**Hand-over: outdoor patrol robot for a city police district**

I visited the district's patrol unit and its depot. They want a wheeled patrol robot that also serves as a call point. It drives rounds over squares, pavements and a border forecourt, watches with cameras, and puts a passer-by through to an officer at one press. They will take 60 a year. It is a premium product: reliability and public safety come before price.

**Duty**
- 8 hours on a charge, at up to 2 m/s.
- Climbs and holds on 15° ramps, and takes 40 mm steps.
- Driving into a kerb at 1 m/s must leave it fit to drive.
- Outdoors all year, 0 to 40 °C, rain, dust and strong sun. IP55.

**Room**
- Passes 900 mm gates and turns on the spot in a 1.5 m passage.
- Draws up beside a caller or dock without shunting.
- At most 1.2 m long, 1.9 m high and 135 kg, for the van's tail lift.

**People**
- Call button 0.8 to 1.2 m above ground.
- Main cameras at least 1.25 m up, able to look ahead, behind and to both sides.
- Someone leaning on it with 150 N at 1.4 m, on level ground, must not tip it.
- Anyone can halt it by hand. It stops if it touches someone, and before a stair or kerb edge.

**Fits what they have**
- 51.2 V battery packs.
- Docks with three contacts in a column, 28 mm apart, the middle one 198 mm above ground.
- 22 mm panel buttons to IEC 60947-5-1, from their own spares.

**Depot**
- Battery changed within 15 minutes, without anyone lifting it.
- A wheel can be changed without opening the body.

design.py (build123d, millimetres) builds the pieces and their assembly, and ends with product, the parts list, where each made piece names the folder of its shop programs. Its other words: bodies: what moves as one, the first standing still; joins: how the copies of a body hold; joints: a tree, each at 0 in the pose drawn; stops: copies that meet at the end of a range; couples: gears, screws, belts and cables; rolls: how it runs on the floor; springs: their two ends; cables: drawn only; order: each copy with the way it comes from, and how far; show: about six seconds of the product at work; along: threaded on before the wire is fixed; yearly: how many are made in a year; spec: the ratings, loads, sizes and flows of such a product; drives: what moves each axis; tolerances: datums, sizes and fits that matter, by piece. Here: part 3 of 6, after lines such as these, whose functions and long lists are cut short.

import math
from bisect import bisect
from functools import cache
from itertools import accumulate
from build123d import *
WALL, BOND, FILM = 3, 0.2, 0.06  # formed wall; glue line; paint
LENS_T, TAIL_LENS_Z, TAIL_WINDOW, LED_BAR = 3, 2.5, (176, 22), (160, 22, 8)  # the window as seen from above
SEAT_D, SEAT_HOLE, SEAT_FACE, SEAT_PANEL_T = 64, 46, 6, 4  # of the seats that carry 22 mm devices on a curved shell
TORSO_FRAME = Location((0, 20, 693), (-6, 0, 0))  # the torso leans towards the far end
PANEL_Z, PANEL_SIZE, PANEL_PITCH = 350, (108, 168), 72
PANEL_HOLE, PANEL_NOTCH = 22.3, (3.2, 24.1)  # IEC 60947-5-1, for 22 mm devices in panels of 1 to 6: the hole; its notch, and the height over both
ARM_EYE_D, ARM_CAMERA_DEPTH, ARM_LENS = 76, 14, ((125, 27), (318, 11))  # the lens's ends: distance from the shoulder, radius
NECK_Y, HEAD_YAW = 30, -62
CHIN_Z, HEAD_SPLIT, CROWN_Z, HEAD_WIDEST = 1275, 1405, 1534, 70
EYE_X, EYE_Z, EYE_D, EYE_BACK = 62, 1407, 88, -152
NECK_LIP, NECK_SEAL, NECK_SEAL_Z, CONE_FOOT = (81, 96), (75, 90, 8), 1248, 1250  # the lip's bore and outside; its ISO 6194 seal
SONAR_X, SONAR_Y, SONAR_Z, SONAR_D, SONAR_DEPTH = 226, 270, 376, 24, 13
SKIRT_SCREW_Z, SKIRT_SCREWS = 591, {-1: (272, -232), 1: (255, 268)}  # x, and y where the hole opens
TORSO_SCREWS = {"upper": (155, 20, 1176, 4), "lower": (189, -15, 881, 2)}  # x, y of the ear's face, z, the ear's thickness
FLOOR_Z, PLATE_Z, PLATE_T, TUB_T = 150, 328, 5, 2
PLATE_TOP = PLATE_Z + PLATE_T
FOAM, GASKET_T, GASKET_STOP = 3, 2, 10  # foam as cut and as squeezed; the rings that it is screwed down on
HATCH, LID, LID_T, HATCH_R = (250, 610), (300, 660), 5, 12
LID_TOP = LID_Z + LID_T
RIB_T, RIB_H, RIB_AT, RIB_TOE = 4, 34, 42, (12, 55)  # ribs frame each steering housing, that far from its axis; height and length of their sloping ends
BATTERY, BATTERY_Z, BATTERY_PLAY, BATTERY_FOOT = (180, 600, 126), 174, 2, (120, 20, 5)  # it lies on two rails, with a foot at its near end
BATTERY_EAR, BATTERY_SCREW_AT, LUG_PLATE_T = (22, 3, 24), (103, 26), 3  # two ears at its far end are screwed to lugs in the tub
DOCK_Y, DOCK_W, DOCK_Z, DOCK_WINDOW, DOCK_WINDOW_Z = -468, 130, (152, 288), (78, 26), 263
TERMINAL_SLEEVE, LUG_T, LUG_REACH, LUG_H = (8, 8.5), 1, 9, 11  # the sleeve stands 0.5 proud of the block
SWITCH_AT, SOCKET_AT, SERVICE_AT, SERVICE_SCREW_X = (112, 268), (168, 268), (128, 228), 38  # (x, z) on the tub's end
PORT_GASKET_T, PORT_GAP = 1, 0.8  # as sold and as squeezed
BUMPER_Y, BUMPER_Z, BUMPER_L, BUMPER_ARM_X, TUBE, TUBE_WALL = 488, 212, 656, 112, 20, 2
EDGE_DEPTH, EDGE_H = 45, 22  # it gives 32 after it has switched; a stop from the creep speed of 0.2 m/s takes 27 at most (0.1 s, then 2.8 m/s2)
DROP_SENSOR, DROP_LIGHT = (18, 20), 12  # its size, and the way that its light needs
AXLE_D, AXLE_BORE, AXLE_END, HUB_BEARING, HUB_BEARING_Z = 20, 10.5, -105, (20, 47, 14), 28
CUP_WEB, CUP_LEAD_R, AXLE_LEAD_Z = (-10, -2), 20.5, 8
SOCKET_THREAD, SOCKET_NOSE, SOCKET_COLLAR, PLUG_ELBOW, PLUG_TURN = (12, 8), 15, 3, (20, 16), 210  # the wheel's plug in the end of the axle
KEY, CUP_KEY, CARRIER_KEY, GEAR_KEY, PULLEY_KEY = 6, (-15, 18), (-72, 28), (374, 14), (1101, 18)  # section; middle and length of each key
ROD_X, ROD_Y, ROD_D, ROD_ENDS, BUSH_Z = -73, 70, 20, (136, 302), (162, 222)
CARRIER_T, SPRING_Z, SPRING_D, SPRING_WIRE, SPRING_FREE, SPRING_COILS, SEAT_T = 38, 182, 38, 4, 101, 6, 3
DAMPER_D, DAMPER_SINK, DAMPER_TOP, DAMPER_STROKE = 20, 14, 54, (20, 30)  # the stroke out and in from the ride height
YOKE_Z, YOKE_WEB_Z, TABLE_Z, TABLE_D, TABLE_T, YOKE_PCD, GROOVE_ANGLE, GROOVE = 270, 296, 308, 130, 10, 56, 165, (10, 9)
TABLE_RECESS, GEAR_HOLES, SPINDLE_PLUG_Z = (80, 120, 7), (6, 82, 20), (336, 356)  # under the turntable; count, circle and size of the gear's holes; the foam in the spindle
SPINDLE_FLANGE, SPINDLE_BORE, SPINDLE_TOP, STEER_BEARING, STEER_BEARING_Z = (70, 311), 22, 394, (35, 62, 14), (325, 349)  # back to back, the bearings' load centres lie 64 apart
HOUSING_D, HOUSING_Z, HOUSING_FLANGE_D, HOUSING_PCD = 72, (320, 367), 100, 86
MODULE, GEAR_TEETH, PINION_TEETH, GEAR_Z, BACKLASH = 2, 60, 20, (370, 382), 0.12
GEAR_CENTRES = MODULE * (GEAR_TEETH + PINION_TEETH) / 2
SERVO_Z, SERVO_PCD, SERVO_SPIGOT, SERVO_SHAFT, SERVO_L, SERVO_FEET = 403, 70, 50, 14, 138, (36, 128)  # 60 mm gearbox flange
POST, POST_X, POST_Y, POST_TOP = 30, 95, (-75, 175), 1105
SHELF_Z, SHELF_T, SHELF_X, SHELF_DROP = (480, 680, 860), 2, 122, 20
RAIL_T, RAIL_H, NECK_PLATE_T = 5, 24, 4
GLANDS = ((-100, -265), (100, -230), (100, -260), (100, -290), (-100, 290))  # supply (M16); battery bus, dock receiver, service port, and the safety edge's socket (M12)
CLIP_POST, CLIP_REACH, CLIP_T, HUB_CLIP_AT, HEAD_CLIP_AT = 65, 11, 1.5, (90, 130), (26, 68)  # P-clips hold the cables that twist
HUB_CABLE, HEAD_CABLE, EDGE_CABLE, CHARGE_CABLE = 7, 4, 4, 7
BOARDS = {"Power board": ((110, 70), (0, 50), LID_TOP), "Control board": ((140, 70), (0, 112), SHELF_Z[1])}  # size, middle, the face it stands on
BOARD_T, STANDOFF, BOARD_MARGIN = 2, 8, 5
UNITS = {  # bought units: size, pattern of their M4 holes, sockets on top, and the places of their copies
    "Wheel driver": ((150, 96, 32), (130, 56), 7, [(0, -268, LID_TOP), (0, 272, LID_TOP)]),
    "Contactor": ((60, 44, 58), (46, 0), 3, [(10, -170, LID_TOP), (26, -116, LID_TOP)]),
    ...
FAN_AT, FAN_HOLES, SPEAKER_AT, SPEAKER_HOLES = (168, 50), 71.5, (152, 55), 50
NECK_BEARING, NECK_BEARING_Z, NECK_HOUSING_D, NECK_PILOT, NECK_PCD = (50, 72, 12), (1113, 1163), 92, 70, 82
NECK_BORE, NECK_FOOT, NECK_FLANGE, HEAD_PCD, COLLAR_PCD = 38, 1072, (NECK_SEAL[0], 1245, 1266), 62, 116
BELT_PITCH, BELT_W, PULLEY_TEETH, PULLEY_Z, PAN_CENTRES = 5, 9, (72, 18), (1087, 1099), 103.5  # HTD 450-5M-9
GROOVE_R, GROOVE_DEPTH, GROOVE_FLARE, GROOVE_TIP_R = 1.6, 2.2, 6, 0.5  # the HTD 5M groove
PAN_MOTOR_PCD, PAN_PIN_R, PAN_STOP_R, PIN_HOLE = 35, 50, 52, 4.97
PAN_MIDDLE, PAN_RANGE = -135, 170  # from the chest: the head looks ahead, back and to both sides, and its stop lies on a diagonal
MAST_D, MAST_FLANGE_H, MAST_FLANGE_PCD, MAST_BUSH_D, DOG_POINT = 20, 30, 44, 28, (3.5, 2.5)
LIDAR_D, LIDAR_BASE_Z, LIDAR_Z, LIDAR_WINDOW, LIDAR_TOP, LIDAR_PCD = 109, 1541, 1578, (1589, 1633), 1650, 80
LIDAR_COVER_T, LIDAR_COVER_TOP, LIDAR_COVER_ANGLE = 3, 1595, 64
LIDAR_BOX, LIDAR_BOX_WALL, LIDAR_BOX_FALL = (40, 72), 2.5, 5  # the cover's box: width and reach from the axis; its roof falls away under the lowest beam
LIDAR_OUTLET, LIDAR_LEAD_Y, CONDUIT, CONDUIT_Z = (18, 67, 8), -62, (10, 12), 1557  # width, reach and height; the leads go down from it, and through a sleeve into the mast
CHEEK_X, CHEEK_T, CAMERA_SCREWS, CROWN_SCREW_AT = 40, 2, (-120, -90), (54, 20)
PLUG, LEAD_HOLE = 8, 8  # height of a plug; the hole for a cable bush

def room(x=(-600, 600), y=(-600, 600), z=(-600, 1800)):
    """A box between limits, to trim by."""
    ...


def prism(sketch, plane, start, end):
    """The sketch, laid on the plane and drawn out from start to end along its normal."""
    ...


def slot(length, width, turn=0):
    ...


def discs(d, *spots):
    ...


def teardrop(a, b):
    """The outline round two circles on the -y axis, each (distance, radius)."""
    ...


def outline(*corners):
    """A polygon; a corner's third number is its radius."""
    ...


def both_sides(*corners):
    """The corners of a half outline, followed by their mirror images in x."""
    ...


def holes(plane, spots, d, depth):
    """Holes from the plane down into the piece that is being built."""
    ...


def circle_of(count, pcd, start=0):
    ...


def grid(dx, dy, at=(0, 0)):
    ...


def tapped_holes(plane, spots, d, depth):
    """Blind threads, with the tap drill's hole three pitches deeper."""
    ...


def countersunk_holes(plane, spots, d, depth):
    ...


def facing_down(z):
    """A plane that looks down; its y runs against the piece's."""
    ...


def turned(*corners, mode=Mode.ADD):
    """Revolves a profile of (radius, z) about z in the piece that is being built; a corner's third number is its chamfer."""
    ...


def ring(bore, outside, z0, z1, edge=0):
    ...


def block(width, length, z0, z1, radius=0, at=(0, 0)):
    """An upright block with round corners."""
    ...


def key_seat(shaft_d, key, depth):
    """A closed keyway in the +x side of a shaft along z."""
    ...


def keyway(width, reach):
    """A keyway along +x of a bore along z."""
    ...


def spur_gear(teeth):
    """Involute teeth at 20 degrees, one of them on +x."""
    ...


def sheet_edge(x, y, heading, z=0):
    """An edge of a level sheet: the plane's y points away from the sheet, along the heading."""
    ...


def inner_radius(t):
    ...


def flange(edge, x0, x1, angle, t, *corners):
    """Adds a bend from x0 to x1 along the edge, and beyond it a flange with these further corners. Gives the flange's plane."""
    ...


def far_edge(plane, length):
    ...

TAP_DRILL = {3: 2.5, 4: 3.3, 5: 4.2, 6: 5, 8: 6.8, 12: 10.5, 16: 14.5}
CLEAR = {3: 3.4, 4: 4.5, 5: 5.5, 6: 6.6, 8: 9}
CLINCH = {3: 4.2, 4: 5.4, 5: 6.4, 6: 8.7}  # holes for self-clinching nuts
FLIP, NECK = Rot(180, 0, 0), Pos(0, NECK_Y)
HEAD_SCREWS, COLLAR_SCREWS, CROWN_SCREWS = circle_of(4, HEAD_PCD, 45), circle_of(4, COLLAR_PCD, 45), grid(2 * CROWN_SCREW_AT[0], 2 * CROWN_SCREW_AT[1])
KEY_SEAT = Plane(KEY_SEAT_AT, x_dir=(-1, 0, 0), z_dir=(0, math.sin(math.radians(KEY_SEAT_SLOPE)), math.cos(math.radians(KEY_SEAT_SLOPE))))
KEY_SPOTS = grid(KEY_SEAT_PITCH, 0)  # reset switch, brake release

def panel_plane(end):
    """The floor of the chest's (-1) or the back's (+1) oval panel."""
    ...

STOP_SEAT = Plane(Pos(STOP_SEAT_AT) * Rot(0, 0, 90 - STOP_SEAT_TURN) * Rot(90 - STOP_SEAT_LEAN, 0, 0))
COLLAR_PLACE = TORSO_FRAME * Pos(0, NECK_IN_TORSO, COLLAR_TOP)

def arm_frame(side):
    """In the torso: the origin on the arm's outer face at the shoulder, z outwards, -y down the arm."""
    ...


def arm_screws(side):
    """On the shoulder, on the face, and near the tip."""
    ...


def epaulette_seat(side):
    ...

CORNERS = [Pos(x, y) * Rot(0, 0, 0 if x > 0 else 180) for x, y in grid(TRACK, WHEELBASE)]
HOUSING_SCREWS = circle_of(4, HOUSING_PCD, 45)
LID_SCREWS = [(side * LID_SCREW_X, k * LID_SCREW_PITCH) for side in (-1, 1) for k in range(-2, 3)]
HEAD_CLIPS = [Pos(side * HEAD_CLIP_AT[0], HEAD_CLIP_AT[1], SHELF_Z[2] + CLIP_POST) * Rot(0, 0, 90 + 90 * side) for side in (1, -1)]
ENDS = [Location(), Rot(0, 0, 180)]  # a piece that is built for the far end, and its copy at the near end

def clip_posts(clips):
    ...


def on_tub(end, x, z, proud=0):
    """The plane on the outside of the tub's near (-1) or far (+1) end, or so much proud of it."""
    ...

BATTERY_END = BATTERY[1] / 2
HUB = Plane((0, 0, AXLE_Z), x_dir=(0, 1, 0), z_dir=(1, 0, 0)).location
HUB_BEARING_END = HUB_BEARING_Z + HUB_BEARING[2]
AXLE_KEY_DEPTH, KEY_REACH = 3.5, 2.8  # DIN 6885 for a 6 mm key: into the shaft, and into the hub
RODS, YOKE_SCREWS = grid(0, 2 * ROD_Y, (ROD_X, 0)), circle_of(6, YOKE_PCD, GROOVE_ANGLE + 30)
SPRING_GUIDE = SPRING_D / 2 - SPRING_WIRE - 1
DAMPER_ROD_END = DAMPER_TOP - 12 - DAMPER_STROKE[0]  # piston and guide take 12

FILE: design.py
def make_damper_body():
    """Its collar stands on the carrier, and its foot is sunk in it."""
    r, foot, floor = DAMPER_D / 2, -DAMPER_SINK, DAMPER_ROD_END - DAMPER_STROKE[1]
    with BuildPart() as p:
        turned((0, foot - 12), (4, foot - 12, 0.6), (4, foot), (r, foot, 1), (r, 0), (SPRING_D / 2, 0), (SPRING_D / 2, SEAT_T), (SPRING_GUIDE, SEAT_T), (SPRING_GUIDE, 8, 1), (r, 8),
               (r, DAMPER_TOP, 1), (4.05, DAMPER_TOP), (4.05, floor), (0, floor))
    return p.part


def make_damper_rod():
    shoulder, top = YOKE_Z - SPRING_Z - SEAT_T - 5, TABLE_Z - SPRING_Z + 9
    with BuildPart() as p:
        turned((0, DAMPER_ROD_END), (4, DAMPER_ROD_END), (4, shoulder), (3, shoulder), (3, top, 0.6), (0, top))
    return p.part


# ---------------------------------------------------------------- steering

STEER_BEARING_TOP = STEER_BEARING_Z[1] + STEER_BEARING[2]
CIRCLIP = (65, 2)  # DIN 472 for a 62 bore: groove diameter, thickness
SERVO, SERVO_SCREWS, PINION_Z = Pos(-GEAR_CENTRES, 0, SERVO_Z), circle_of(4, SERVO_PCD, 45), (GEAR_Z[0] - 1, 396)
PINION_TURN, PINION_SCREW_Z = Rot(0, 0, 180 / PINION_TEETH), 390.5


def make_turntable():
    (recess, floor), top = SPINDLE_FLANGE, TABLE_Z + TABLE_T
    with BuildPart() as p:
        turned((20, TABLE_Z, 1), (TABLE_D / 2, TABLE_Z, 1.5), (TABLE_D / 2, top, 1), (recess / 2, top, 0.5), (recess / 2, floor), (20, floor))
        add(ring(*TABLE_RECESS[:2], TABLE_Z, TABLE_Z + TABLE_RECESS[2]), mode=Mode.SUBTRACT)
        holes(Plane.XY.offset(floor), YOKE_SCREWS, CLEAR[6], floor - TABLE_Z)
    return p.part


def make_spindle():
    (flange_d, foot), top, r = SPINDLE_FLANGE, TABLE_Z + TABLE_T, STEER_BEARING[0] / 2
    with BuildPart() as p:
        turned((SPINDLE_BORE / 2, foot, 2), (flange_d / 2 - 0.03, foot, 0.5), (flange_d / 2 - 0.03, top, 0.5), (21, top), (21, STEER_BEARING_Z[0], 0.3), (r, STEER_BEARING_Z[0]), (r, SPINDLE_TOP, 1), (SPINDLE_BORE / 2, SPINDLE_TOP, 2))
        key_seat(2 * r, GEAR_KEY, AXLE_KEY_DEPTH)
        holes(Plane.XY.offset(top), YOKE_SCREWS, 6, top - foot)
    return p.part


def make_spindle_bush():
    """Keeps the wheel's cable off the steel."""
    r = SPINDLE_BORE / 2
    with BuildPart() as p:
        turned((r - 2, -10, 0.8), (r + 0.03, -10, 0.5), (r + 0.03, 0), (r + 3, 0), (r + 3, 2, 0.5), (r - 2, 2, 1))
    return p.part


def make_steering_housing():
    (low, high), seat, clip = HOUSING_Z, STEER_BEARING[1] / 2, STEER_BEARING_Z[0]
    with BuildPart() as p:
        turned((seat, low, 0.8), (HOUSING_FLANGE_D / 2, low, 0.5), (HOUSING_FLANGE_D / 2, PLATE_Z, 0.5), (HOUSING_D / 2, PLATE_Z), (HOUSING_D / 2, high, 1), (27.5, high, 0.5), (27.5, STEER_BEARING_TOP),
               (seat, STEER_BEARING_TOP), (seat, clip), (CIRCLIP[0] / 2, clip), (CIRCLIP[0] / 2, clip - CIRCLIP[1] - 0.15), (seat, clip - CIRCLIP[1] - 0.15))
        holes(Plane.XY.offset(PLATE_Z), HOUSING_SCREWS, 6, PLATE_Z - low)
    return p.part


def spacer(bearing, places, inner):
    """The ring between the inner or the outer rings of two bearings."""
    sizes = (bearing[0] + 0.1, bearing[0] + 6) if inner else (bearing[1] - 6, bearing[1] - 0.1)
    with BuildPart() as p:
        add(ring(*sizes, 0, places[1] - places[0] - bearing[2], 0.3))
    return p.part


def make_steering_inner_spacer():
    return spacer(STEER_BEARING, STEER_BEARING_Z, True)


def make_steering_outer_spacer():
    return spacer(STEER_BEARING, STEER_BEARING_Z, False)


def gear_blank():
    bore, tip = STEER_BEARING[0] / 2 + 0.02, MODULE * (GEAR_TEETH + 2) / 2
    with BuildPart() as p:
        turned((bore, STEER_BEARING_TOP, 0.5), (21, STEER_BEARING_TOP), (25, STEER_BEARING_TOP + 4), (25, GEAR_Z[0]), (tip, GEAR_Z[0]), (tip, GEAR_Z[1]), (bore, GEAR_Z[1], 0.5))
    return p.part


def gear_holes():
    return circle_of(*GEAR_HOLES[:2], 30)


def make_steering_gear():
    with BuildPart() as p:
        add(gear_blank())
        add(prism(spur_gear(GEAR_TEETH), Plane.XY, STEER_BEARING_TOP - 1, GEAR_Z[1] + 1), mode=Mode.INTERSECT)
        keyway(KEY, STEER_BEARING[0] / 2 + KEY_REACH)
        holes(Plane.XY.offset(GEAR_Z[1]), gear_holes(), GEAR_HOLES[2], GEAR_Z[1] - GEAR_Z[0])
    return p.part


def pinion_blank():
    bore, tip, (low, high) = SERVO_SHAFT / 2 + 0.01, MODULE * (PINION_TEETH + 2) / 2, PINION_Z
    with BuildPart() as p:
        turned((bore, low, 0.5), (tip, low), (tip, GEAR_Z[1] + 1), (15, GEAR_Z[1] + 1), (15, high, 0.5), (bore, high, 0.5))
    return p.part


def make_steering_pinion():
    """The mesh is packed with water-resistant grease."""
    with BuildPart() as p:
        add(pinion_blank())
        add(prism(spur_gear(PINION_TEETH), Plane.XY, PINION_Z[0] - 1, PINION_Z[1] + 1), mode=Mode.INTERSECT)
        keyway(5, SERVO_SHAFT / 2 + 2.3)
        holes(Plane.XZ.offset(15), [(0, PINION_SCREW_Z)], 5, 12)
    return p.part


def make_servo_bracket():
    t, half, y = 3, 31, 43
    rise = SERVO_Z - PLATE_TOP - 4 * t
    with BuildPart() as p:
        with BuildSketch(Plane.XY.offset(-t)):
            Rectangle(2 * half, 2 * y)
            Circle(SERVO_SPIGOT / 2 + 0.15, mode=Mode.SUBTRACT)
            add(discs(CLEAR[5], *SERVO_SCREWS), mode=Mode.SUBTRACT)
        extrude(amount=t)
        for way in (-1, 1):
            leg = flange(sheet_edge(0, way * y, way * 90, -t), -half, half, -90, t, (half, rise), (-half, rise))
            foot = flange(far_edge(leg, rise), -half, half, 90, t, (half, 20, 4), (-half, 20, 4))
            holes(foot.offset(t), grid(SERVO_FEET[0], 0, (0, SERVO_FEET[1] / 2 - y - 3 * t)), 6, t)  # with play to set the mesh
    return p.part


def make_steering_servo():
    with BuildPart() as p:
        add(block(60, 60, 0, 16, 4))
        add(prism(discs(60), Plane.XY, 16, 48))
        add(block(60, 60, 48, SERVO_L, 8))
        add(prism(discs(SERVO_SPIGOT), Plane.XY, -3, 0))
        add(prism(discs(12, *grid(0, 28)), Plane.XY, SERVO_L, SERVO_L + 8))  # supply and CAN plugs
        holes(facing_down(-3), [(0, 0)], SERVO_SHAFT + 0.1, 20)
        holes(facing_down(0), SERVO_SCREWS, 5, 10)
    return p.part


def make_servo_shaft():
    tip = PINION_Z[0] - SERVO_Z
    with BuildPart() as p:
        turned((0, tip), (SERVO_SHAFT / 2, tip, 0.5), (SERVO_SHAFT / 2, 16), (0, 16))
        add(prism(slot(22, 4.98, 90), Plane((0, 0, tip + 14), x_dir=(0, 1, 0), z_dir=(1, 0, 0)), 0, SERVO_SHAFT / 2 + 2))  # its key
    return p.part


# ---------------------------------------------------------------- rack: lid, posts and shelves

POSTS = [(side * POST_X, y) for y in POST_Y for side in (-1, 1)]
SHELF_Y = (POST_Y[0] + POST / 2, POST_Y[1] - POST / 2)
SLOT_LIP, GUSSET, GUSSET_T, GUSSET_HOLE = 2.2, 30, 4, 19
MAST_SCREWS = circle_of(3, MAST_FLANGE_PCD, 90)


def post_faces(z, outer):
    """Planes on the four posts' outer or inner faces along y."""
    ways = [(1 if y > 0 else -1) * (1 if outer else -1) for _, y in POSTS]
    return [Plane((x, y + way * POST / 2, z), x_dir=(-way, 0, 0), z_dir=(0, way, 0)) for (x, y), way in zip(POSTS, ways)]


GUSSET_FACES = post_faces(LID_TOP + GUSSET_HOLE, True)
GUSSET_FEET = [tuple(face.offset(GUSSET_HOLE).origin)[:2] for face in GUSSET_FACES]
RAIL_FACES = post_faces(SKIRT_SCREW_Z, True)
SHELF_FACES = [face for z in SHELF_Z for face in post_faces(z - SHELF_DROP, False)]


def unit_screws(level):
    return [spot for _, pattern, _, places in UNITS.values() for x, y, z in places if z == level for spot in grid(*pattern, (x, y))]


def board_holes(name, at=None):
    (width, length), middle, _ = BOARDS[name]
    return grid(width - 2 * BOARD_MARGIN, length - 2 * BOARD_MARGIN, at or middle)


def fan_screws(side):
    return [(side * FAN_AT[0] + k * FAN_HOLES / 2, FAN_AT[1] + k * FAN_HOLES / 2) for k in (-1, 1)]


def speaker_screws(side):
    return grid(0, SPEAKER_HOLES, (side * SPEAKER_AT[0], SPEAKER_AT[1]))


def make_lid():
    with BuildPart() as p:
        with BuildSketch():
            RectangleRounded(*LID, HATCH_R)
            for d, spots in ((CLEAR[5], LID_SCREWS), (CLEAR[4], unit_screws(LID_TOP)), (CLINCH[6], GUSSET_FEET), (16, GLANDS[:1]), (12, GLANDS[1:]), (3, board_holes("Power board")), (CLEAR[8], POSTS)):
                add(discs(d, *spots), mode=Mode.SUBTRACT)
        extrude(amount=LID_T)
    return p.part


def post_section():
    """A 30 by 30 profile with four slots of 8 and hollow corners."""
    with BuildSketch() as s:
        RectangleRounded(POST, POST, 2)
        with PolarLocations(0, 4):
            add(outline(*both_sides((4, 6), (8.25, 10), (8.25, POST / 2 - SLOT_LIP), (4.1, POST / 2 - SLOT_LIP), (4.1, POST / 2 + 1))), mode=Mode.SUBTRACT)
        Circle(TAP_DRILL[8] / 2, mode=Mode.SUBTRACT)
        add(discs(4.2, *grid(POST - 7, POST - 7)), mode=Mode.SUBTRACT)
    return s.sketch


def make_post():
    with BuildPart() as p:
        extrude(post_section(), POST_TOP - LID_TOP)
    return p.part


def shelf(level, *wing):
    """A channel with its top at z = 0; wing gives further corners of its +x side, from -y to +y."""
    t, (y0, y1) = SHELF_T, (SHELF_Y[0] + 2 * SHELF_T, SHELF_Y[1] - 2 * SHELF_T)
    with BuildPart() as p:
        with BuildSketch(Plane.XY.offset(-t)):
            add(outline(*both_sides((SHELF_X, y0), *wing, (SHELF_X, y1))))
            add(discs(CLEAR[4], *unit_screws(level)), mode=Mode.SUBTRACT)
        extrude(amount=t)
        for y, heading in ((y0, -90), (y1, 90)):
            lip = flange(sheet_edge(0, y, heading, -t), -SHELF_X, SHELF_X, -90, t, (SHELF_X, SHELF_DROP + 8, 4), (-SHELF_X, SHELF_DROP + 8, 4))
            holes(lip.offset(t), grid(2 * POST_X, 0, (0, SHELF_DROP - 2 * t)), CLEAR[6], t)
    return p.part


def make_lower_shelf():
    return shelf(SHELF_Z[0])


def make_middle_shelf():
    (x, y), half = FAN_AT, 44
    with BuildPart() as p:
        add(shelf(SHELF_Z[1], (SHELF_X, y - half, 3), (x + half, y - half, 6), (x + half, y + half, 6), (SHELF_X, y + half, 3)))
        with BuildSketch():  # grilles under the fans
            for side in (-1, 1):
                for dx in range(-30, 31, 10):
                    with Locations((side * x + dx, y)):
                        SlotOverall(2 * math.sqrt(38 ** 2 - dx ** 2), 7, rotation=90)
        extrude(amount=-SHELF_T, mode=Mode.SUBTRACT)
        holes(Plane.XY, fan_screws(-1) + fan_screws(1), CLEAR[4], SHELF_T)
        holes(Plane.XY, board_holes("Control board"), CLINCH[3], SHELF_T)
    return p.part


def ear_root(level):
    """The corners of a sheet's tongue that carries an ear for the torso's screws."""
    x, y, _, t = TORSO_SCREWS[level]
    root = y + t + inner_radius(t)
    return (x - 14, root + t), (x - 14, root), (x + 6, root)


def add_ears(level, underside, top):
    """Bends the two ears up from a sheet whose top face lies at height top in the robot."""
    x, _, z, t = TORSO_SCREWS[level]
    rise, root = z - top - inner_radius(t), ear_root(level)[1][1]
    for side in (-1, 1):
        ear = flange(sheet_edge(side * x, root, -90, underside), side * 14, -side * 6, 90, t, (-side * 6, rise + 8, 4), (side * 14, rise + 8, 4))
        holes(ear.offset(t), [(0, rise)], 5, t)


def make_upper_shelf():
    root = ear_root("lower")
    with BuildPart() as p:
        add(shelf(SHELF_Z[2], (SHELF_X, root[0][1], 3), *root, (root[2][0], 45), (168, 100, 6), (SHELF_X, 100, 3)))
        add_ears("lower", -SHELF_T, SHELF_Z[2])
        holes(Plane.XY, speaker_screws(-1) + speaker_screws(1) + [(x, y + NECK_Y) for x, y in MAST_SCREWS], CLEAR[4], SHELF_T)
        holes(Plane.XY, [(0, NECK_Y)], MAST_D, SHELF_T)
        holes(Plane.XY, clip_posts(HEAD_CLIPS), CLINCH[4], SHELF_T)
    return p.part


def skirt_rail(end):
    with BuildPart() as p:
        with BuildSketch():
            RectangleRounded(2 * SKIRT_SCREWS[end][0] + 16, RAIL_H, 6)
            add(discs(CLEAR[6], *grid(2 * POST_X, 0)), mode=Mode.SUBTRACT)
            add(discs(4, *grid(2 * SKIRT_SCREWS[end][0], 0)), mode=Mode.SUBTRACT)
        extrude(amount=RAIL_T)
    return p.part


def make_near_skirt_rail():
    return skirt_rail(-1)


def make_far_skirt_rail():
    return skirt_rail(1)


# ---------------------------------------------------------------- neck and head frame

NECK_PLATE_TOP = POST_TOP + NECK_PLATE_T
NECK_TOP = NECK_BEARING_Z[1] + NECK_BEARING[2]
NECK_SCREWS, PAN_MOTOR_SCREWS = circle_of(4, NECK_PCD, 45), circle_of(4, PAN_MOTOR_PCD, 45)
PAN_MOTOR = Pos(0, NECK_Y - PAN_CENTRES, NECK_PLATE_TOP)
HEAD_FRAME = NECK * Rot(0, 0, HEAD_YAW)
PULLEY_R = [teeth * BELT_PITCH / (2 * math.pi) - 0.57 for teeth in PULLEY_TEETH]  # HTD 5M: the pitch line lies 0.57 above the tips
PAN_PIN = circle_of(1, 2 * PAN_PIN_R, -90 - PAN_MIDDLE)  # opposite the stop screw in the middle of the range
COLLAR_SEAT = Plane(NECK.inverse() * COLLAR_PLACE * Pos(0, 0, -WALL))
MAST_Z = (SHELF_Z[2] + 5, LIDAR_Z - 10)
MAST_SET_Z, LIDAR_SCREWS = 19, circle_of(3, LIDAR_PCD, 30)
PAN_PLUGS = (80, 64)  # supply and CAN, up the pan motor's side


def make_neck_plate():
    root, edge = ear_root("upper"), POST_X + POST / 2 + 2
    with BuildPart() as p:
        with BuildSketch():
            add(outline(*both_sides((edge, POST_Y[0] - 28, 12), (edge, root[0][1], 4), *root, (root[2][0], 70, 8), (edge, 110, 20), (edge, POST_Y[1] + 17, 8))))
            add(discs(CLEAR[8], *POSTS), mode=Mode.SUBTRACT)
            add(NECK * (discs(NECK_PILOT + 0.3) + discs(CLEAR[5], *NECK_SCREWS, (0, PAN_STOP_R))), mode=Mode.SUBTRACT)
            with Locations((0, NECK_Y - PAN_CENTRES)):  # slots to tension the belt
                SlotOverall(24.5, 22.5, rotation=90, mode=Mode.SUBTRACT)
                with Locations(*PAN_MOTOR_SCREWS):
                    SlotOverall(6.5, CLEAR[4], rotation=90, mode=Mode.SUBTRACT)
        extrude(amount=NECK_PLATE_T)
        add_ears("upper", 0, NECK_PLATE_TOP)
    return p.part


def make_neck_housing():
    seat, outside = NECK_BEARING[1] / 2, NECK_HOUSING_D / 2
    with BuildPart() as p:
        turned((32.5, POST_TOP + 0.5), (NECK_PILOT / 2, POST_TOP + 0.5, 0.5), (NECK_PILOT / 2, NECK_PLATE_TOP), (outside, NECK_PLATE_TOP, 0.5), (outside, NECK_TOP, 0.5), (seat, NECK_TOP, 0.8), (seat, NECK_BEARING_Z[0]), (32.5, NECK_BEARING_Z[0]))
        tapped_holes(facing_down(NECK_PLATE_TOP), NECK_SCREWS, 5, 12)
        tapped_holes(Plane.XY.offset(NECK_TOP), NECK_SCREWS, 4, 10)
    return p.part


def make_neck_inner_spacer():
    return spacer(NECK_BEARING, NECK_BEARING_Z, True)


def make_neck_outer_spacer():
    return spacer(NECK_BEARING, NECK_BEARING_Z, False)


def make_neck_shaft():
    """The neck's seal runs on its flange."""
    (flange_d, under, top), r = NECK_FLANGE, NECK_BEARING[0] / 2
    with BuildPart() as p:
        turned((NECK_BORE / 2, NECK_FOOT, 1.5), (r, NECK_FOOT, 1), (r, NECK_TOP), (r + 3, NECK_TOP, 0.3), (r + 3, under), (flange_d / 2, under, 0.5), (flange_d / 2, top, 1), (NECK_BORE / 2, top, 1.5))
        key_seat(2 * r, PULLEY_KEY, AXLE_KEY_DEPTH)
        tapped_holes(Plane.XY.offset(top), HEAD_SCREWS, 5, 13)
    return p.part


def pulley_outline(k):
    """Round-bottomed grooves with flaring flanks and rounded tips."""
    tip, flare = PULLEY_R[k], math.radians(GROOVE_FLARE)
    centre = tip - GROOVE_DEPTH + GROOVE_R
    x, y = centre - GROOVE_R * math.sin(flare), GROOVE_R * math.cos(flare)
    with BuildSketch() as groove:
        with BuildLine():
            ThreePointArc((x, y), (centre - GROOVE_R, 0), (x, -y))
            Polyline((x, -y), (x + 2, -y - 2 * math.tan(flare)), (x + 2, y + 2 * math.tan(flare)), (x, y))
        make_face()
    with BuildSketch() as s:
        Circle(tip)
        with PolarLocations(0, PULLEY_TEETH[k]):
            add(groove.sketch, mode=Mode.SUBTRACT)
        fillet([v for v in s.vertices() if math.hypot(v.X, v.Y) > tip - 0.01], GROOVE_TIP_R)
    return s.sketch


def pulley_blank(stock):
    bore, (low, high) = NECK_BEARING[0] / 2 + 0.04, PULLEY_Z
    with BuildPart() as p:
        turned((bore, low, 0.5), (PULLEY_R[0] + stock, low), (PULLEY_R[0] + stock, high), (31, high), (31, NECK_BEARING_Z[0] - 3), (28, NECK_BEARING_Z[0]), (bore, NECK_BEARING_Z[0], 0.5))
    return p.part


def make_neck_pulley():
    with BuildPart() as p:
        add(pulley_blank(1))
        add(prism(discs(2 * PULLEY_R[0] + 4) - pulley_outline(0), Plane.XY, *PULLEY_Z), mode=Mode.SUBTRACT)
        holes(Plane.XY.offset(PULLEY_Z[1]), PAN_PIN, PIN_HOLE, PULLEY_Z[1] - PULLEY_Z[0])
        keyway(KEY, NECK_BEARING[0] / 2 + KEY_REACH)
    return p.part


def make_motor_pulley():
    low, high = (z - NECK_PLATE_TOP for z in PULLEY_Z)
    with BuildPart() as p:
        turned((4, low - 9), (10, low - 9), (10, low - 1), (16, low - 1), (16, high + 1), (4, high + 1))
        add(prism(discs(34) - pulley_outline(1), Plane.XY, low, high), mode=Mode.SUBTRACT)
        holes(Plane.XZ.offset(10), [(0, low - 5)], 4, 8)
    return p.part


def make_neck_belt():
    with BuildPart() as p:
        with BuildSketch():
            add(teardrop((0, PULLEY_R[0] + 1.7), (PAN_CENTRES, PULLEY_R[1] + 1.7)))
            add(teardrop((0, PULLEY_R[0] + 0.02), (PAN_CENTRES, PULLEY_R[1] + 0.02)), mode=Mode.SUBTRACT)
        extrude(amount=BELT_W / 2, both=True)
    return p.part


def make_pan_motor():
    with BuildPart() as p:
        turned((4.05, -2), (11, -2), (11, 0), (21, 0, 0.5), (21, 38), (20, 38), (20, 40), (21, 40), (21, 92, 2), (0, 92), (0, 12), (4.05, 12))
        add(prism(discs(10, *((0, z) for z in PAN_PLUGS)), Plane.YZ, 19, 20 + PLUG))
        holes(facing_down(0), PAN_MOTOR_SCREWS, 4, 8)
    return p.part


def make_pan_motor_shaft():
    with BuildPart() as p:
        turned((0, -31), (4, -31, 0.5), (4, 11), (0, 11))
        add(room(y=(-10, -3.5), z=(-32, -12)), mode=Mode.SUBTRACT)  # flat for the set screw
    return p.part


def make_collar_seat():
    """Keeps the upper neck bearing in, and carries the collar."""
    with BuildPart() as p:
        add(ring(94, 100, NECK_TOP, CHIN_Z))
        split(bisect_by=COLLAR_SEAT.offset(-1), keep=Keep.BOTTOM)
        add(ring(67, 100, NECK_TOP, NECK_TOP + 5))
        add(COLLAR_SEAT.location * ring(92, COLLAR_PCD + 14, -4, 0))
        add(prism(discs(11, *COLLAR_SCREWS), COLLAR_SEAT, -13, 0))
        holes(COLLAR_SEAT, COLLAR_SCREWS, 2.8, 13)
        holes(Plane.XY.offset(NECK_TOP + 5), NECK_SCREWS, CLEAR[4], 5)
    return p.part


def make_neck_cone():
    """Its foot hangs over the neck's lip, and keeps jets off the seal."""
    (flange_d, _, seat), hood, roof = NECK_FLANGE, NECK_LIP[1] / 2 + 1.5, NECK_SEAL_Z + NECK_SEAL[2] + 2
    with BuildPart() as p:
        turned((NECK_BORE / 2 + 2, seat), (flange_d / 2 + 0.2, seat), (flange_d / 2 + 0.2, roof, 0.5), (hood, roof), (hood, CONE_FOOT, 0.5), (52, CONE_FOOT), (93, CHIN_Z - 1.5), (93, CHIN_Z - 0.3),
               (88, CHIN_Z - 0.3), (64.5, roof + WALL), (42, roof + WALL), (42, CHIN_Z - FILM), (NECK_BORE / 2 + 2, CHIN_Z - FILM))
        holes(Plane.XY.offset(CHIN_Z), HEAD_SCREWS, CLEAR[5], CHIN_Z - seat)
    return p.part


def head_cheek(side):
    """Stands on the jaw, and carries a camera and the crown."""
    t, floor = CHEEK_T, CHIN_Z + WALL
    root, base = CHEEK_X - 2 * t, floor + 2 * t
    rise, nose = CROWN_Z - WALL - 2 * t - base, CAMERA_SCREWS[0] - 10
    with BuildPart() as p:
        with BuildSketch(Plane.XY.offset(floor)):
            add(outline((side * 12, -42, 4), (side * root, -42), (side * root, 42), (side * 12, 42, 4)))
            Circle(NECK_BORE / 2 + 2, mode=Mode.SUBTRACT)
            add(discs(CLEAR[5], *HEAD_SCREWS), mode=Mode.SUBTRACT)
        extrude(amount=t)
        corners = ((42, rise - 20), (32, rise - 10), (32, rise), (-32, rise), (-32, rise - 10), (nose, EYE_Z + 16 - base, 6), (nose, EYE_Z - 16 - base, 6), (-42, 12))
        wall = flange(sheet_edge(side * root, 0, 90 - side * 90, floor), side * 42, -side * 42, 90, t, *((-side * c[0], *c[1:]) for c in corners))
        holes(wall.offset(t), [(-side * y, EYE_Z - base) for y in CAMERA_SCREWS], CLEAR[3], t)
        roof = flange(far_edge(wall, rise), -32, 32, -90, t, (32, 21, 5), (-32, 21, 5))
        holes(roof.offset(t), grid(2 * CROWN_SCREW_AT[1], 0, (0, CROWN_SCREW_AT[0] - CHEEK_X - t)), CLINCH[4], t)
    return p.part


def make_left_head_cheek():
    return head_cheek(1)


def make_right_head_cheek():
    return head_cheek(-1)


def make_mast():
    """The dog points of the flanges' screws enter its two holes, and clock the lidar."""
    length, inset = MAST_Z[1] - MAST_Z[0], MAST_SET_Z - 5
    with BuildPart() as p:
        add(ring(MAST_D - 4, MAST_D, 0, length))
        holes(Plane.YZ.offset(MAST_D / 2), [(0, inset)], DOG_POINT[0] + 0.1, 4)
        holes(Plane((0, MAST_D / 2, length - inset), z_dir=(0, 1, 0)), [(0, 0)], DOG_POINT[0] + 0.1, 4)
        holes(Plane.XZ.offset(MAST_D / 2), [(0, CONDUIT_Z - MAST_Z[0])], CONDUIT[1], MAST_D / 2)  # the lidar's leads
    return p.part


def make_mast_flange():
    bore = MAST_D / 2 + 0.05
    with BuildPart() as p:
        turned((8, 0, 0.5), (27.5, 0, 0.5), (27.5, 8, 0.5), (17, 8), (17, MAST_FLANGE_H, 1), (bore, MAST_FLANGE_H, 0.8), (bore, 5), (8, 5))
        holes(Plane.XY.offset(8), MAST_SCREWS, 4, 8)
        holes(Plane.YZ.offset(17), [(0, MAST_SET_Z)], 5, 12)
        holes(Plane.YZ, [(0, LIDAR_Z - 5 - CONDUIT_Z)], CONDUIT[1], 17)  # for the lidar's leads
    return p.part


def make_mast_bush():
    bore = MAST_D / 2 + 0.25
    with BuildPart() as p:
        turned((bore, -12, 0.8), (MAST_BUSH_D / 2, -12, 0.8), (MAST_BUSH_D / 2, 0), (22, 0), (22, 2), (bore + 3, 6), (bore, 6, 0.8))
    return p.part


LIDAR_FLANGE = Pos(0, NECK_Y, LIDAR_Z - 5) * Rot(0, 0, 90) * FLIP
LIDAR_FLANGE_SCREWS = [tuple((Rot(0, 0, 90) * FLIP * Pos(spot)).position)[:2] for spot in MAST_SCREWS]


def make_lidar_base():
    r, deep = LIDAR_D / 2 + 0.5, LIDAR_Z - LIDAR_BASE_Z
    with BuildPart() as p:
        turned((8, -5), (r - 3, -5), (r - 3, -deep, 0.5), (r, -deep, 0.5), (r, 0, 0.5), (8, 0, 0.5))
        countersunk_holes(Plane.XY, LIDAR_FLANGE_SCREWS, 4, 5)
        holes(Plane.XY, LIDAR_SCREWS, CLEAR[4], 5)
        holes(Plane.XZ.offset(-r + 4), [(0, -5 - MAST_SET_Z)], 8, 5)  # for the key of the set screw
        holes(Plane.XZ.offset(r), [(0, CONDUIT_Z - LIDAR_Z)], CONDUIT[1], 5)  # for the lidar's leads
    return p.part


def make_lidar_cover():
    """A box over the lidar's cable outlet, on the chest's side. It is open below, so it drains."""
    r, half, (width, reach) = LIDAR_D / 2 + 0.5 + BOND, math.radians(LIDAR_COVER_ANGLE / 2), LIDAR_BOX
    low, top = LIDAR_BASE_Z - LIDAR_Z, LIDAR_COVER_TOP - LIDAR_Z

    def box(inset, foot):
        side = outline((-40, foot), (-40, top - inset), (-r - 1, top - inset), (inset - reach, top - LIDAR_BOX_FALL - inset), (inset - reach, foot))
        return prism(side, Plane.YZ, inset - width / 2, width / 2 - inset) & block(width - 2 * inset, 2 * (reach - inset), foot, top, 4 - inset)
    with BuildPart() as p:
        add(ring(2 * r, 2 * (r + LIDAR_COVER_T), low, top, 0.8))
        add(prism(outline((0, 0), (-2 * r * math.tan(half), -2 * r), (2 * r * math.tan(half), -2 * r)), Plane.XY, -50, 50), mode=Mode.INTERSECT)
        add(box(0, low))
        add(box(LIDAR_BOX_WALL, low - 1), mode=Mode.SUBTRACT)
        holes(Plane.XY.offset(top), [(0, 0)], 2 * r, top - low)
    return p.part


# ---------------------------------------------------------------- boards, bare

def bare_board(name):
    with BuildPart() as p:
        with BuildSketch():
            Rectangle(*BOARDS[name][0])
            add(discs(3.2, *board_holes(name, (0, 0))), mode=Mode.SUBTRACT)
        extrude(amount=BOARD_T)
    return p.part


def make_power_board():
    return bare_board("Power board")


def make_control_board():
    return bare_board("Control board")


# ---------------------------------------------------------------- bought units

def socket_spots(name):
    """The plugs on a unit's top, in one row or two."""
    (width, length, _), _, count, _ = UNITS[name]
    rows = 1 if count * 13 < width else 2
    across = math.ceil(count / rows)
    step = min((width - 18) / max(across - 1, 1), 24)
    return [((k % across - (across - 1) / 2) * step, (k // across - (rows - 1) / 2) * length / 2) for k in range(count)]


@cache
def cased_unit(name, fins=0):
    """A case that is screwed on from below."""
    (width, length, height), pattern, _, _ = UNITS[name]
    with BuildPart() as p:
        add(block(width, length, 0, height, 4))
        if fins:
            add([block(width, 3, height - 6, height, at=(0, side * (length / 2 - 6 * (k + 1)))) for side in (-1, 1) for k in range(fins)], mode=Mode.SUBTRACT)
        add(prism(discs(10, *socket_spots(name)), Plane.XY, height, height + PLUG))
        holes(facing_down(0), grid(*pattern), 4, 9)
    return p.part


def make_router():
    (width, length, height), *_ = UNITS["Router"]
    with BuildPart() as p:
        add(cased_unit("Router"))
        add(prism(discs(9, *grid(0, length - 16, (8 - width / 2, 0))), Plane.XY, height, height + 110))  # antennas
    return p.part


BATTERY_PLUGS = ((-28, 70), (30, 102), (-62, 102), (62, 102), (58, 70))  # on its far end, behind the door: supply, CAN, dock, key switch, charge socket


def make_battery():
    (width, length, height), (foot_w, foot_l, foot_h), (ear_w, ear_t, ear_h), (screw_x, screw_z) = BATTERY, BATTERY_FOOT, BATTERY_EAR, BATTERY_SCREW_AT
    far, nose = Plane.XZ.offset(-BATTERY_END), -BATTERY_END - foot_l
    with BuildPart() as p:
        add(block(width, length, 0, height, 8))
        add(prism(outline((0, 0), (0, foot_h), (nose + 4, foot_h), (nose, foot_h - 2), (nose, 2), (nose + 4, 0)), Plane.YZ, -foot_w / 2, foot_w / 2))
        add(room((-width / 2 - ear_w, width / 2 + ear_w), (BATTERY_END - ear_t, BATTERY_END), (screw_z - ear_h / 2, screw_z + ear_h / 2)))
        holes(far.offset(ear_t), grid(2 * screw_x, 0, (0, screw_z)), CLEAR[6], ear_t)
        add(block(120, length + 76, screw_z, screw_z + 10, 14) - block(100, length + 56, screw_z, screw_z + 10, 4))  # a handle at each end
        add(prism(discs(20, *BATTERY_PLUGS), far, -20, 0))
    return p.part


def make_fan():
    with BuildPart() as p:
        add(block(80, 80, 0, 25, 5))
        holes(Plane.XY.offset(25), [(0, 0)], 76, 25)
        add(prism(discs(32), Plane.XY, 0, 23))
        add([Rot(0, 0, 72 * k) * Pos(26, 0, 12) * Rot(35, 0, 0) * Solid.make_box(22, 24, 1.2, Plane((-12, -12, -0.6))) for k in range(5)])
        add([Rot(0, 0, 90 * k) * block(78, 4, 0, 2) for k in range(2)])
        add([ring(d - 3, d, 25, 26.5) for d in (22, 38, 54, 70)] + [Rot(0, 0, 90 * k) * block(80, 2, 25, 26.5) for k in range(2)])  # finger guard
        holes(Plane.XY.offset(25), grid(FAN_HOLES, FAN_HOLES), 4, 25)
    return p.part


def make_speaker():
    with BuildPart() as p:
        add(block(56, 66, 0, 34, 8))
        turned((0, 26), (8, 26), (23, 34), (0, 34), mode=Mode.SUBTRACT)
        holes(facing_down(0), grid(0, SPEAKER_HOLES), 4, 9)
    return p.part


def panel_device(barrel, *head):
    """A head on the panel's face at z = 0, and an M22 barrel behind it."""
    with BuildPart() as p:
        turned((0, -barrel), (11, -barrel, 1), (11, 0), *head)
    return p.part


BARREL = 26


def make_call_button():
    return panel_device(BARREL, (15, 0), (15, 8), (28, 8), (28, 14), (25, 17), (14, 19.5), (0, 20))

def keyed_device(*head):
    """With a lug for the notch of its hole."""
    with BuildPart() as p:
        add(panel_device(BARREL, *head))
        add(room((0.1 - PANEL_NOTCH[0] / 2, PANEL_NOTCH[0] / 2 - 0.1), (0, PANEL_NOTCH[1] - PANEL_HOLE / 2 - 0.3), (-2.5, 0)))
    return p.part


def make_stop_button():
    return keyed_device((15, 0), (15, 10), (11, 10), (11, 16), (20, 18), (20, 26, 3), (0, 28))


def make_reset_switch():
    with BuildPart() as p:
        add(keyed_device((15, 0), (15, 6, 1), (11, 6), (11, 12, 1), (0, 12)))
        add(block(2, 9, 4, 12), mode=Mode.SUBTRACT)  # for the key
    return p.part


def make_release_button():
    return keyed_device((15, 0), (15, 10, 1), (12, 10), (12, 8), (0, 8))


def make_wide_camera():
    return panel_device(BARREL, (17, 0), (17, 7, 1), (12, 7), (11, 5), (7, 8), (0, 9))


def make_drop_sensor():
    d, length = DROP_SENSOR
    with BuildPart() as p:
        turned((0, -length), (d / 2, -length, 1), (d / 2, 0, 0.5), (6, 0), (6, -1), (0, -1))
    return p.part


def make_charge_socket():
    return panel_device(BARREL, (23, 0), (23, 4), (20, 4), (20, 18, 2), (0, 18))


def make_socket_boot():
    """Stretched over the charge socket's barrel and its cable."""
    nut_end = -TUB_T - 7
    with BuildPart() as p:
        turned((10.3, nut_end), (13.5, nut_end, 0.5), (13.5, -BARREL - 4), (6, -BARREL - 14), (CHARGE_CABLE / 2, -BARREL - 14), (CHARGE_CABLE / 2, -BARREL - 11), (10.3, -BARREL - 2))
    return p.part


def make_ring_lug():
    """Its barrel is bent up, along z."""
    with BuildPart() as p:
        with BuildSketch():
            SlotCenterPoint((-LUG_REACH / 2, 0), (0, 0), TERMINAL_SLEEVE[0])
            Circle(4.3 / 2, mode=Mode.SUBTRACT)
        extrude(amount=LUG_T)
        add(prism(discs(5.5, (-LUG_REACH, 0)), Plane.XY, LUG_T, LUG_H))
    return p.part


def make_led_bar():
    """Shines along +z."""
    with BuildPart() as p:
        with BuildSketch():
            SlotOverall(*LED_BAR[:2])
        extrude(amount=-LED_BAR[2])
    return p.part


def make_main_switch():
    return panel_device(BARREL, (15, 0), (15, 6, 1), (12, 6), (12, 14, 1), (5, 14), (5, 0), (0, 0))


def make_switch_key():
    with BuildPart() as p:
        add(prism(discs(10), Plane.XY, 0, 18))
        add(Rot(0, 0, 65) * prism(outline((-20, 16, 3), (14, 16, 3), (14, 36, 5), (-20, 28, 3)), Plane.XZ, -5, 5))
    return p.part


def make_service_port():
    with BuildPart() as p:
        add(block(2 * SERVICE_SCREW_X + 12, 22, 0, 3, 3))
        add(block(2 * SERVICE_SCREW_X - 12, 20, 3, 12, 3))  # its flap
        add(prism(discs(15, (-14, 0)), Plane.XY, -14, 0))
        holes(Plane.XY.offset(3), grid(2 * SERVICE_SCREW_X, 0), CLEAR[3], 3)
    return p.part


def make_port_gasket():
    with BuildPart() as p:
        add(block(2 * SERVICE_SCREW_X + 12, 22, -PORT_GASKET_T, 0, 3))
        holes(Plane.XY, [(-14, 0)], 15, PORT_GASKET_T)
        holes(Plane.XY, grid(2 * SERVICE_SCREW_X, 0), 3, PORT_GASKET_T)
    return p.part


def make_dock_receiver():
    with BuildPart() as p:
        add(block(DOCK_WINDOW[0] + 10, DOCK_WINDOW[1] + 6, TUB_T, 16, 4))
        add(prism(slot(DOCK_WINDOW[0] - 0.6, DOCK_WINDOW[1] - 0.6), Plane.XY, 0.3, TUB_T))
    return p.part


def make_sonar():
    with BuildPart() as p:
        add(block(50, 44, 0.05, 1.5, 10))
        turned((0, -SONAR_DEPTH), (SONAR_D / 2, -SONAR_DEPTH, 1), (SONAR_D / 2, 1), (15, 1), (15, 4, 1), (11, 4), (10, 2), (0, 2))
    return p.part


def make_safety_edge():
    with BuildPart() as p:
        add(prism(outline((0, -EDGE_H / 2), (EDGE_DEPTH, -EDGE_H / 2, 8), (EDGE_DEPTH, EDGE_H / 2, 8), (0, EDGE_H / 2)), Plane.YZ, -BUMPER_L / 2, BUMPER_L / 2))
        add(Pos(-BUMPER_ARM_X, 0) * Plane.XZ.location * ring(EDGE_CABLE, 6, 0, TUBE + 2))  # its lead's sleeve goes through the bar
    return p.part


def make_tube_plug():
    with BuildPart() as p:
        add(block(TUBE, TUBE, 0, 3, 2 * TUBE_WALL))
        add(block(TUBE - 2 * TUBE_WALL, TUBE - 2 * TUBE_WALL, -12, 0, TUBE_WALL + 0.5))
    return p.part


def head_camera(height, length):
    """Its lens looks along +z and ends on the bezel's seal; M3 holes in both sides."""
    half, rim = EYE_X - CHEEK_X, -GASKET_T
    with BuildPart() as p:
        add(block(2 * half, height, -22 - length, -22, 3))
        turned((0, -22), (21, -22), (21, rim, 1), (17, rim), (16, rim - 4), (9, rim - 1.5), (0, rim - 1))
        for side in (-1, 1):
            holes(Plane((side * half, 0, 0), x_dir=(0, 0, 1), z_dir=(side, 0, 0)), [(EYE_BACK - y, 0) for y in CAMERA_SCREWS], 3, 7)
    return p.part


def make_lidar():
    r, (low, high), top = LIDAR_D / 2, (z - LIDAR_Z for z in LIDAR_WINDOW), LIDAR_TOP - LIDAR_Z
    with BuildPart() as p:
        turned((0, 0), (r, 0, 0.5), (r, low), (r - 4, low), (r - 4, high), (r - 1, high), (r - 1, top - 7), (r - 3, top - 3), (r - 9, top), (0, top))
        add(block(LIDAR_OUTLET[0], LIDAR_OUTLET[1], 0.5, LIDAR_OUTLET[2], 3, (0, -LIDAR_OUTLET[1] / 2)))  # its cable outlet, which points down
        holes(facing_down(0), [(x, -y) for x, y in LIDAR_SCREWS], 4, 9)
    return p.part


def make_lidar_window():
    return ring(LIDAR_D - 8, LIDAR_D - 3, *(z - LIDAR_Z for z in LIDAR_WINDOW))


# ---------------------------------------------------------------- standard parts

def hexagon(across, z0, z1):
    with BuildSketch() as s:
        RegularPolygon(across / 2, 6, major_radius=False)
    return prism(s.sketch, Plane.XY, z0, z1)


def screw(d, length, key, top, *head):
    with BuildPart() as p:
        turned((0, -length), (d / 2, -length, min(0.12 * d, 0.6)), *head, (0, top))
        add(hexagon(key, top - 0.5 * d, top), mode=Mode.SUBTRACT)
    return p.part


@cache
def cap_screw(d, length):
    r, key = {3: (2.75, 2.5), 4: (3.5, 3), 5: (4.25, 4), 6: (5, 5), 8: (6.5, 6)}[d]
    return screw(d, length, key, d, (d / 2, 0), (r, 0), (r, d, d / 10))


@cache
def button_screw(d, length):
    r, high, key = {3: (2.85, 1.65, 2), 4: (3.8, 2.2, 2.5), 5: (4.75, 2.75, 3), 6: (5.25, 3.3, 4), 8: (7, 4.4, 5)}[d]
    return screw(d, length, key, high, (d / 2, 0), (r, 0), (r, 0.15 * high), (0.88 * r, 0.45 * high), (0.48 * r, high))


def flanged_screw(d, length):
    r, high, key, flange_r, flange_t = {4: (3.3, 2.2, 2.5, 4.7, 0.8), 5: (4.2, 2.75, 3, 5.9, 1)}[d]
    return screw(d, length, key, high, (d / 2, 0), (flange_r, 0), (flange_r, flange_t), (r, flange_t), (0.55 * r, high))


@cache
def sunk_screw(d, length):
    return screw(d, length, 0.62 * d, 0, (d / 2, -0.62 * d), (1.12 * d, 0))


@cache
def set_screw(d, length):
    return screw(d, length, d / 2, 0, (d / 2, 0))


def make_mast_screw():
    """ISO 4028 M5 x 10; the shoulder behind its dog point lies on z = 0."""
    (d, length), top = DOG_POINT, 7.5
    with BuildPart() as p:
        turned((0, -length), (d / 2, -length, 0.3), (d / 2, 0), (2.5, 0, 0.4), (2.5, top), (0, top))
        add(hexagon(2.5, top - 3, top), mode=Mode.SUBTRACT)
    return p.part


def make_tapping_screw():
    with BuildPart() as p:
        turned((0, -13), (0.35, -13), (1.75, -10.2), (1.75, 0), (3.3, 0), (3.3, 1.7), (2.25, 2.9), (0, 2.9))
    return p.part


@cache
def nut(d, across, height):
    with BuildPart() as p:
        add(hexagon(across, 0, height))
        holes(Plane.XY.offset(height), [(0, 0)], d, height)
    return p.part


def lock_nut(d, _, outside, height):
    """A slotted round nut with a nylon insert."""
    with BuildPart() as p:
        turned((d / 2, 0), (outside / 2 - 2.5, 0), (outside / 2, 1.5), (outside / 2, height, 2), (d / 2, height))
        add([Rot(0, 0, 90 * k) * block(5, 6, 0, height, at=(outside / 2, 0)) for k in range(4)], mode=Mode.SUBTRACT)
    return p.part


@cache
def clinch_nut(d):
    shank, body, high = CLINCH[d], {4: 7.9, 5: 8.7}[d], 2
    with BuildPart() as p:
        turned((d / 2, -0.9), (shank / 2, -0.9), (shank / 2, 0), (body / 2, 0), (body / 2, high), (d / 2, high))
    return p.part


BLIND_NUTS, BLIND_SHANK = {3: (6.4, 8.5, 5.3), 5: (8.7, 10.2, 7.1), 6: (11.1, 12.7, 7.8)}, 1.4  # body, height, depth of the thread


@cache
def blind_nut(d):
    """A closed self-clinching nut: no water gets past its screw."""
    (body, high, depth), shank = BLIND_NUTS[d], CLINCH[d] / 2 + 0.04
    with BuildPart() as p:
        turned((0, -BLIND_SHANK), (shank, -BLIND_SHANK), (shank, 0), (body / 2, 0), (body / 2, high, 0.8), (0, high))
        tapped_holes(facing_down(-BLIND_SHANK), [(0, 0)], d, depth)
    return p.part


@cache
def bearing_ring(bearing, inner):
    bore, outside, width = bearing
    race = bore + 0.32 * (outside - bore)
    return ring(bore, race, 0, width, 0.3) if inner else ring(race + 0.1, outside, 0, width, 0.3)


def parallel_key(length):
    """Lies along z on its seat's floor at x = 0."""
    with BuildPart() as p:
        add(prism(slot(length - 0.1, KEY - 0.02, 90), Plane.YZ, 0, KEY))
    return p.part


def dowel(length):
    with BuildPart() as p:
        turned((0, 0), (2.5, 0, 0.5), (2.5, length, 0.5), (0, length))
    return p.part


def circlip(inside, groove, t):
    """Hangs from z = 0."""
    with BuildPart() as p:
        add(ring(inside, groove - 0.05, -t, 0))
        add(room((0, 40), (-7, 7)), mode=Mode.SUBTRACT)
    return p.part


def make_slot_nut():
    """Behind the lips of a slot whose face is z = 0."""
    with BuildPart() as p:
        add(prism(outline(*both_sides((5.8, -6.7), (7.8, -4.8), (7.8, -SLOT_LIP), (3.9, -SLOT_LIP), (3.9, -0.7))), Plane.XZ, -8, 8))
        holes(Plane.XY, [(0, 0)], 6, 7)
    return p.part


def make_gusset():
    """Lies against z = 0 with its upper hole on the origin."""
    foot = -GUSSET_HOLE
    with BuildPart() as p:
        add(prism(outline((foot, 0), (foot + GUSSET, 0), (foot + GUSSET, GUSSET_T), (foot + GUSSET_T, GUSSET), (foot, GUSSET)), Plane.YZ, -14, 14))
        add(room((-11, 11), (foot + GUSSET_T, 40), (GUSSET_T, 40)), mode=Mode.SUBTRACT)
        holes(Plane.XY.offset(GUSSET_T), [(0, 0)], CLEAR[6], GUSSET_T)
        holes(Plane.XZ.offset(GUSSET_HOLE), [(0, GUSSET_HOLE)], CLEAR[6], GUSSET_T)
    return p.part


def hex_spacer(d, across, height):
    """A stud below, a tapped hole above."""
    with BuildPart() as p:
        add(hexagon(across, 0, height))
        add(prism(discs(d), Plane.XY, -d - 2, 0))
        holes(Plane.XY.offset(height), [(0, 0)], d, 2 * d)
    return p.part


def cable_clip(d):
    """A P-clip that lies on z = 0, with its eye along y."""
    eye, half = (0, d / 2 + CLIP_T), 6
    with BuildPart() as p:
        add(prism(discs(d + 2 * CLIP_T, eye), Plane.XZ, -half, half))
        add(room((0, CLIP_REACH + half), (-half, half), (0, CLIP_T)))
        holes(Plane.XZ.offset(half), [eye], d, 2 * half)
        holes(Plane.XY.offset(CLIP_T), [(CLIP_REACH, 0)], CLEAR[4], CLIP_T)
    return p.part


def gland(d, way, across, nut_d, height):
    with BuildPart() as p:
        turned((0, -8), (d / 2, -8), (d / 2, 0), (0.48 * d, 0), (0.48 * d, 5.5), (nut_d / 2, 5.5), (nut_d / 2, height - 6), (0.48 * d, height), (0, height))
        add(hexagon(across, 0, 3.5))
        holes(Plane.XY.offset(height), [(0, 0)], way, height + 8)
    return p.part


def make_edge_socket():
    """Screwed into the lid like a gland. The safety edge's plug is drawn in it, below."""
    with BuildPart() as p:
        turned((0, -LID_T - 20), (5, -LID_T - 20, 1), (5, -LID_T - 3), (6, -LID_T - 3), (6, 0), (5, 0), (5, 22, 2), (0, 22))
        add(hexagon(15, 0, 4))
    return p.part


def make_grommet():
    with BuildPart() as p:
        turned((CHARGE_CABLE / 2, -2), (9, -2, 1), (9, 0), (7, 0), (7, TUB_T), (9, TUB_T), (9, TUB_T + 2, 1), (CHARGE_CABLE / 2, TUB_T + 2))
    return p.part


def cable_bush(cable_d, hole, length):
    """Its collar lies on z = 0. The hole squeezes it onto the cable."""
    outside = hole / 2 + 0.4
    with BuildPart() as p:
        turned((cable_d / 2, -length), (outside, -length, 0.5), (outside, 0), (hole / 2 + 2, 0), (hole / 2 + 2, 1.5, 0.5), (cable_d / 2, 1.5))
    return p.part


def make_breather():
    with BuildPart() as p:
        add(make_grommet())
        add(prism(discs(8), Plane.XY, -2, TUB_T + 2))
    return p.part


def puck(d, length):
    """Hangs from z = 0."""
    with BuildPart() as p:
        turned((0, -length), (d / 2, -length, 1), (d / 2, 0), (0, 0))
    return p.part


# ---------------------------------------------------------------- places

def at(base, spots, z=0, down=False):
    """Places on a base for a pattern of spots; down turns each copy over."""
    base = base.location if isinstance(base, Plane) else base
    return [base * Pos(x, y, z) * (FLIP if down else Location()) for x, y in spots]


def on(bases, *places):
    return [(base.location if isinstance(base, Plane) else base) * place for base in bases for place in places or [Location()]]


def looking(point, way):
    return Plane(point, x_dir=(1, 0, 0), z_dir=(0, way, 0)).location


HERE, SIDES, NUT_H = Location(), (1, -1), 6
HUBS = on(CORNERS, HUB)
LEAD_SLEEVES = on(HUBS, *(looking((0, 0, AXLE_LEAD_Z), way) for way in SIDES))
AXLE_ENDS = on(HUBS, Pos(0, 0, AXLE_END) * FLIP * Rot(0, 0, PLUG_TURN))
POST_ENDS = on(CORNERS, *at(HERE, RODS, BUSH_Z[1]), *at(HERE, RODS, BUSH_Z[0], True))
STRUTS = on(CORNERS, Pos(ROD_X, 0))
PINIONS = on(CORNERS, Pos(-GEAR_CENTRES, 0) * PINION_TURN)
HUB_BEARINGS = on(HUBS, Pos(0, 0, HUB_BEARING_Z), Pos(0, 0, -HUB_BEARING_END))
STEER_BEARINGS = on(CORNERS, *(Pos(0, 0, z) for z in STEER_BEARING_Z))
NECK_BEARINGS = on([NECK], *(Pos(0, 0, z) for z in NECK_BEARING_Z))
ARMS = [TORSO_FRAME * arm_frame(side) for side in SIDES]
EPAULETTES = [frame * epaulette_seat(side).location for frame, side in zip(ARMS, SIDES)]
ARM_SCREW_SEATS = [frame * seat.location for frame, side in zip(ARMS, SIDES) for seat in arm_screws(side)]
PANELS = [TORSO_FRAME * panel_plane(end).location for end in (-1, 1)]
WIDE_CAMERAS = on(PANELS, Pos(0, PANEL_PITCH / 2)) + on(ARMS, Pos(0, 0, -ARM_CAMERA_DEPTH))
CALL_BUTTON, BACK_STOP = on(PANELS, Pos(0, -PANEL_PITCH / 2))
RESET_SWITCH, RELEASE_BUTTON = at(KEY_SEAT, KEY_SPOTS, SEAT_FACE)
FLANK_STOP = TORSO_FRAME * STOP_SEAT.offset(SEAT_FACE).location
STOP_BUTTONS = [BACK_STOP, FLANK_STOP]
MICROPHONE = PANELS[0] * Pos(0, 6, -WALL)
MAIN_SWITCH, CHARGE_SOCKET = (on_tub(-1, *spot).location for spot in (SWITCH_AT, SOCKET_AT))
SERVICE_PORT = on_tub(-1, *SERVICE_AT).offset(PORT_GAP).location
RIB_FRAMES = on(CORNERS, Pos(0, 0, PLATE_TOP))
OUTER_RIBS = [frame * Pos(RIB_AT + RIB_T / 2, 0, RIB_H / 2) * (HERE if frame.position.X * frame.position.Y > 0 else FLIP) * Rot(0, -90, 0) for frame in RIB_FRAMES]
BATTERY_LUGS = [Pos(0, BATTERY_END - BATTERY_EAR[1] - LUG_PLATE_T / 2) * end * Plane.XZ.location * Pos(0, 0, -LUG_PLATE_T / 2) for end in ENDS]
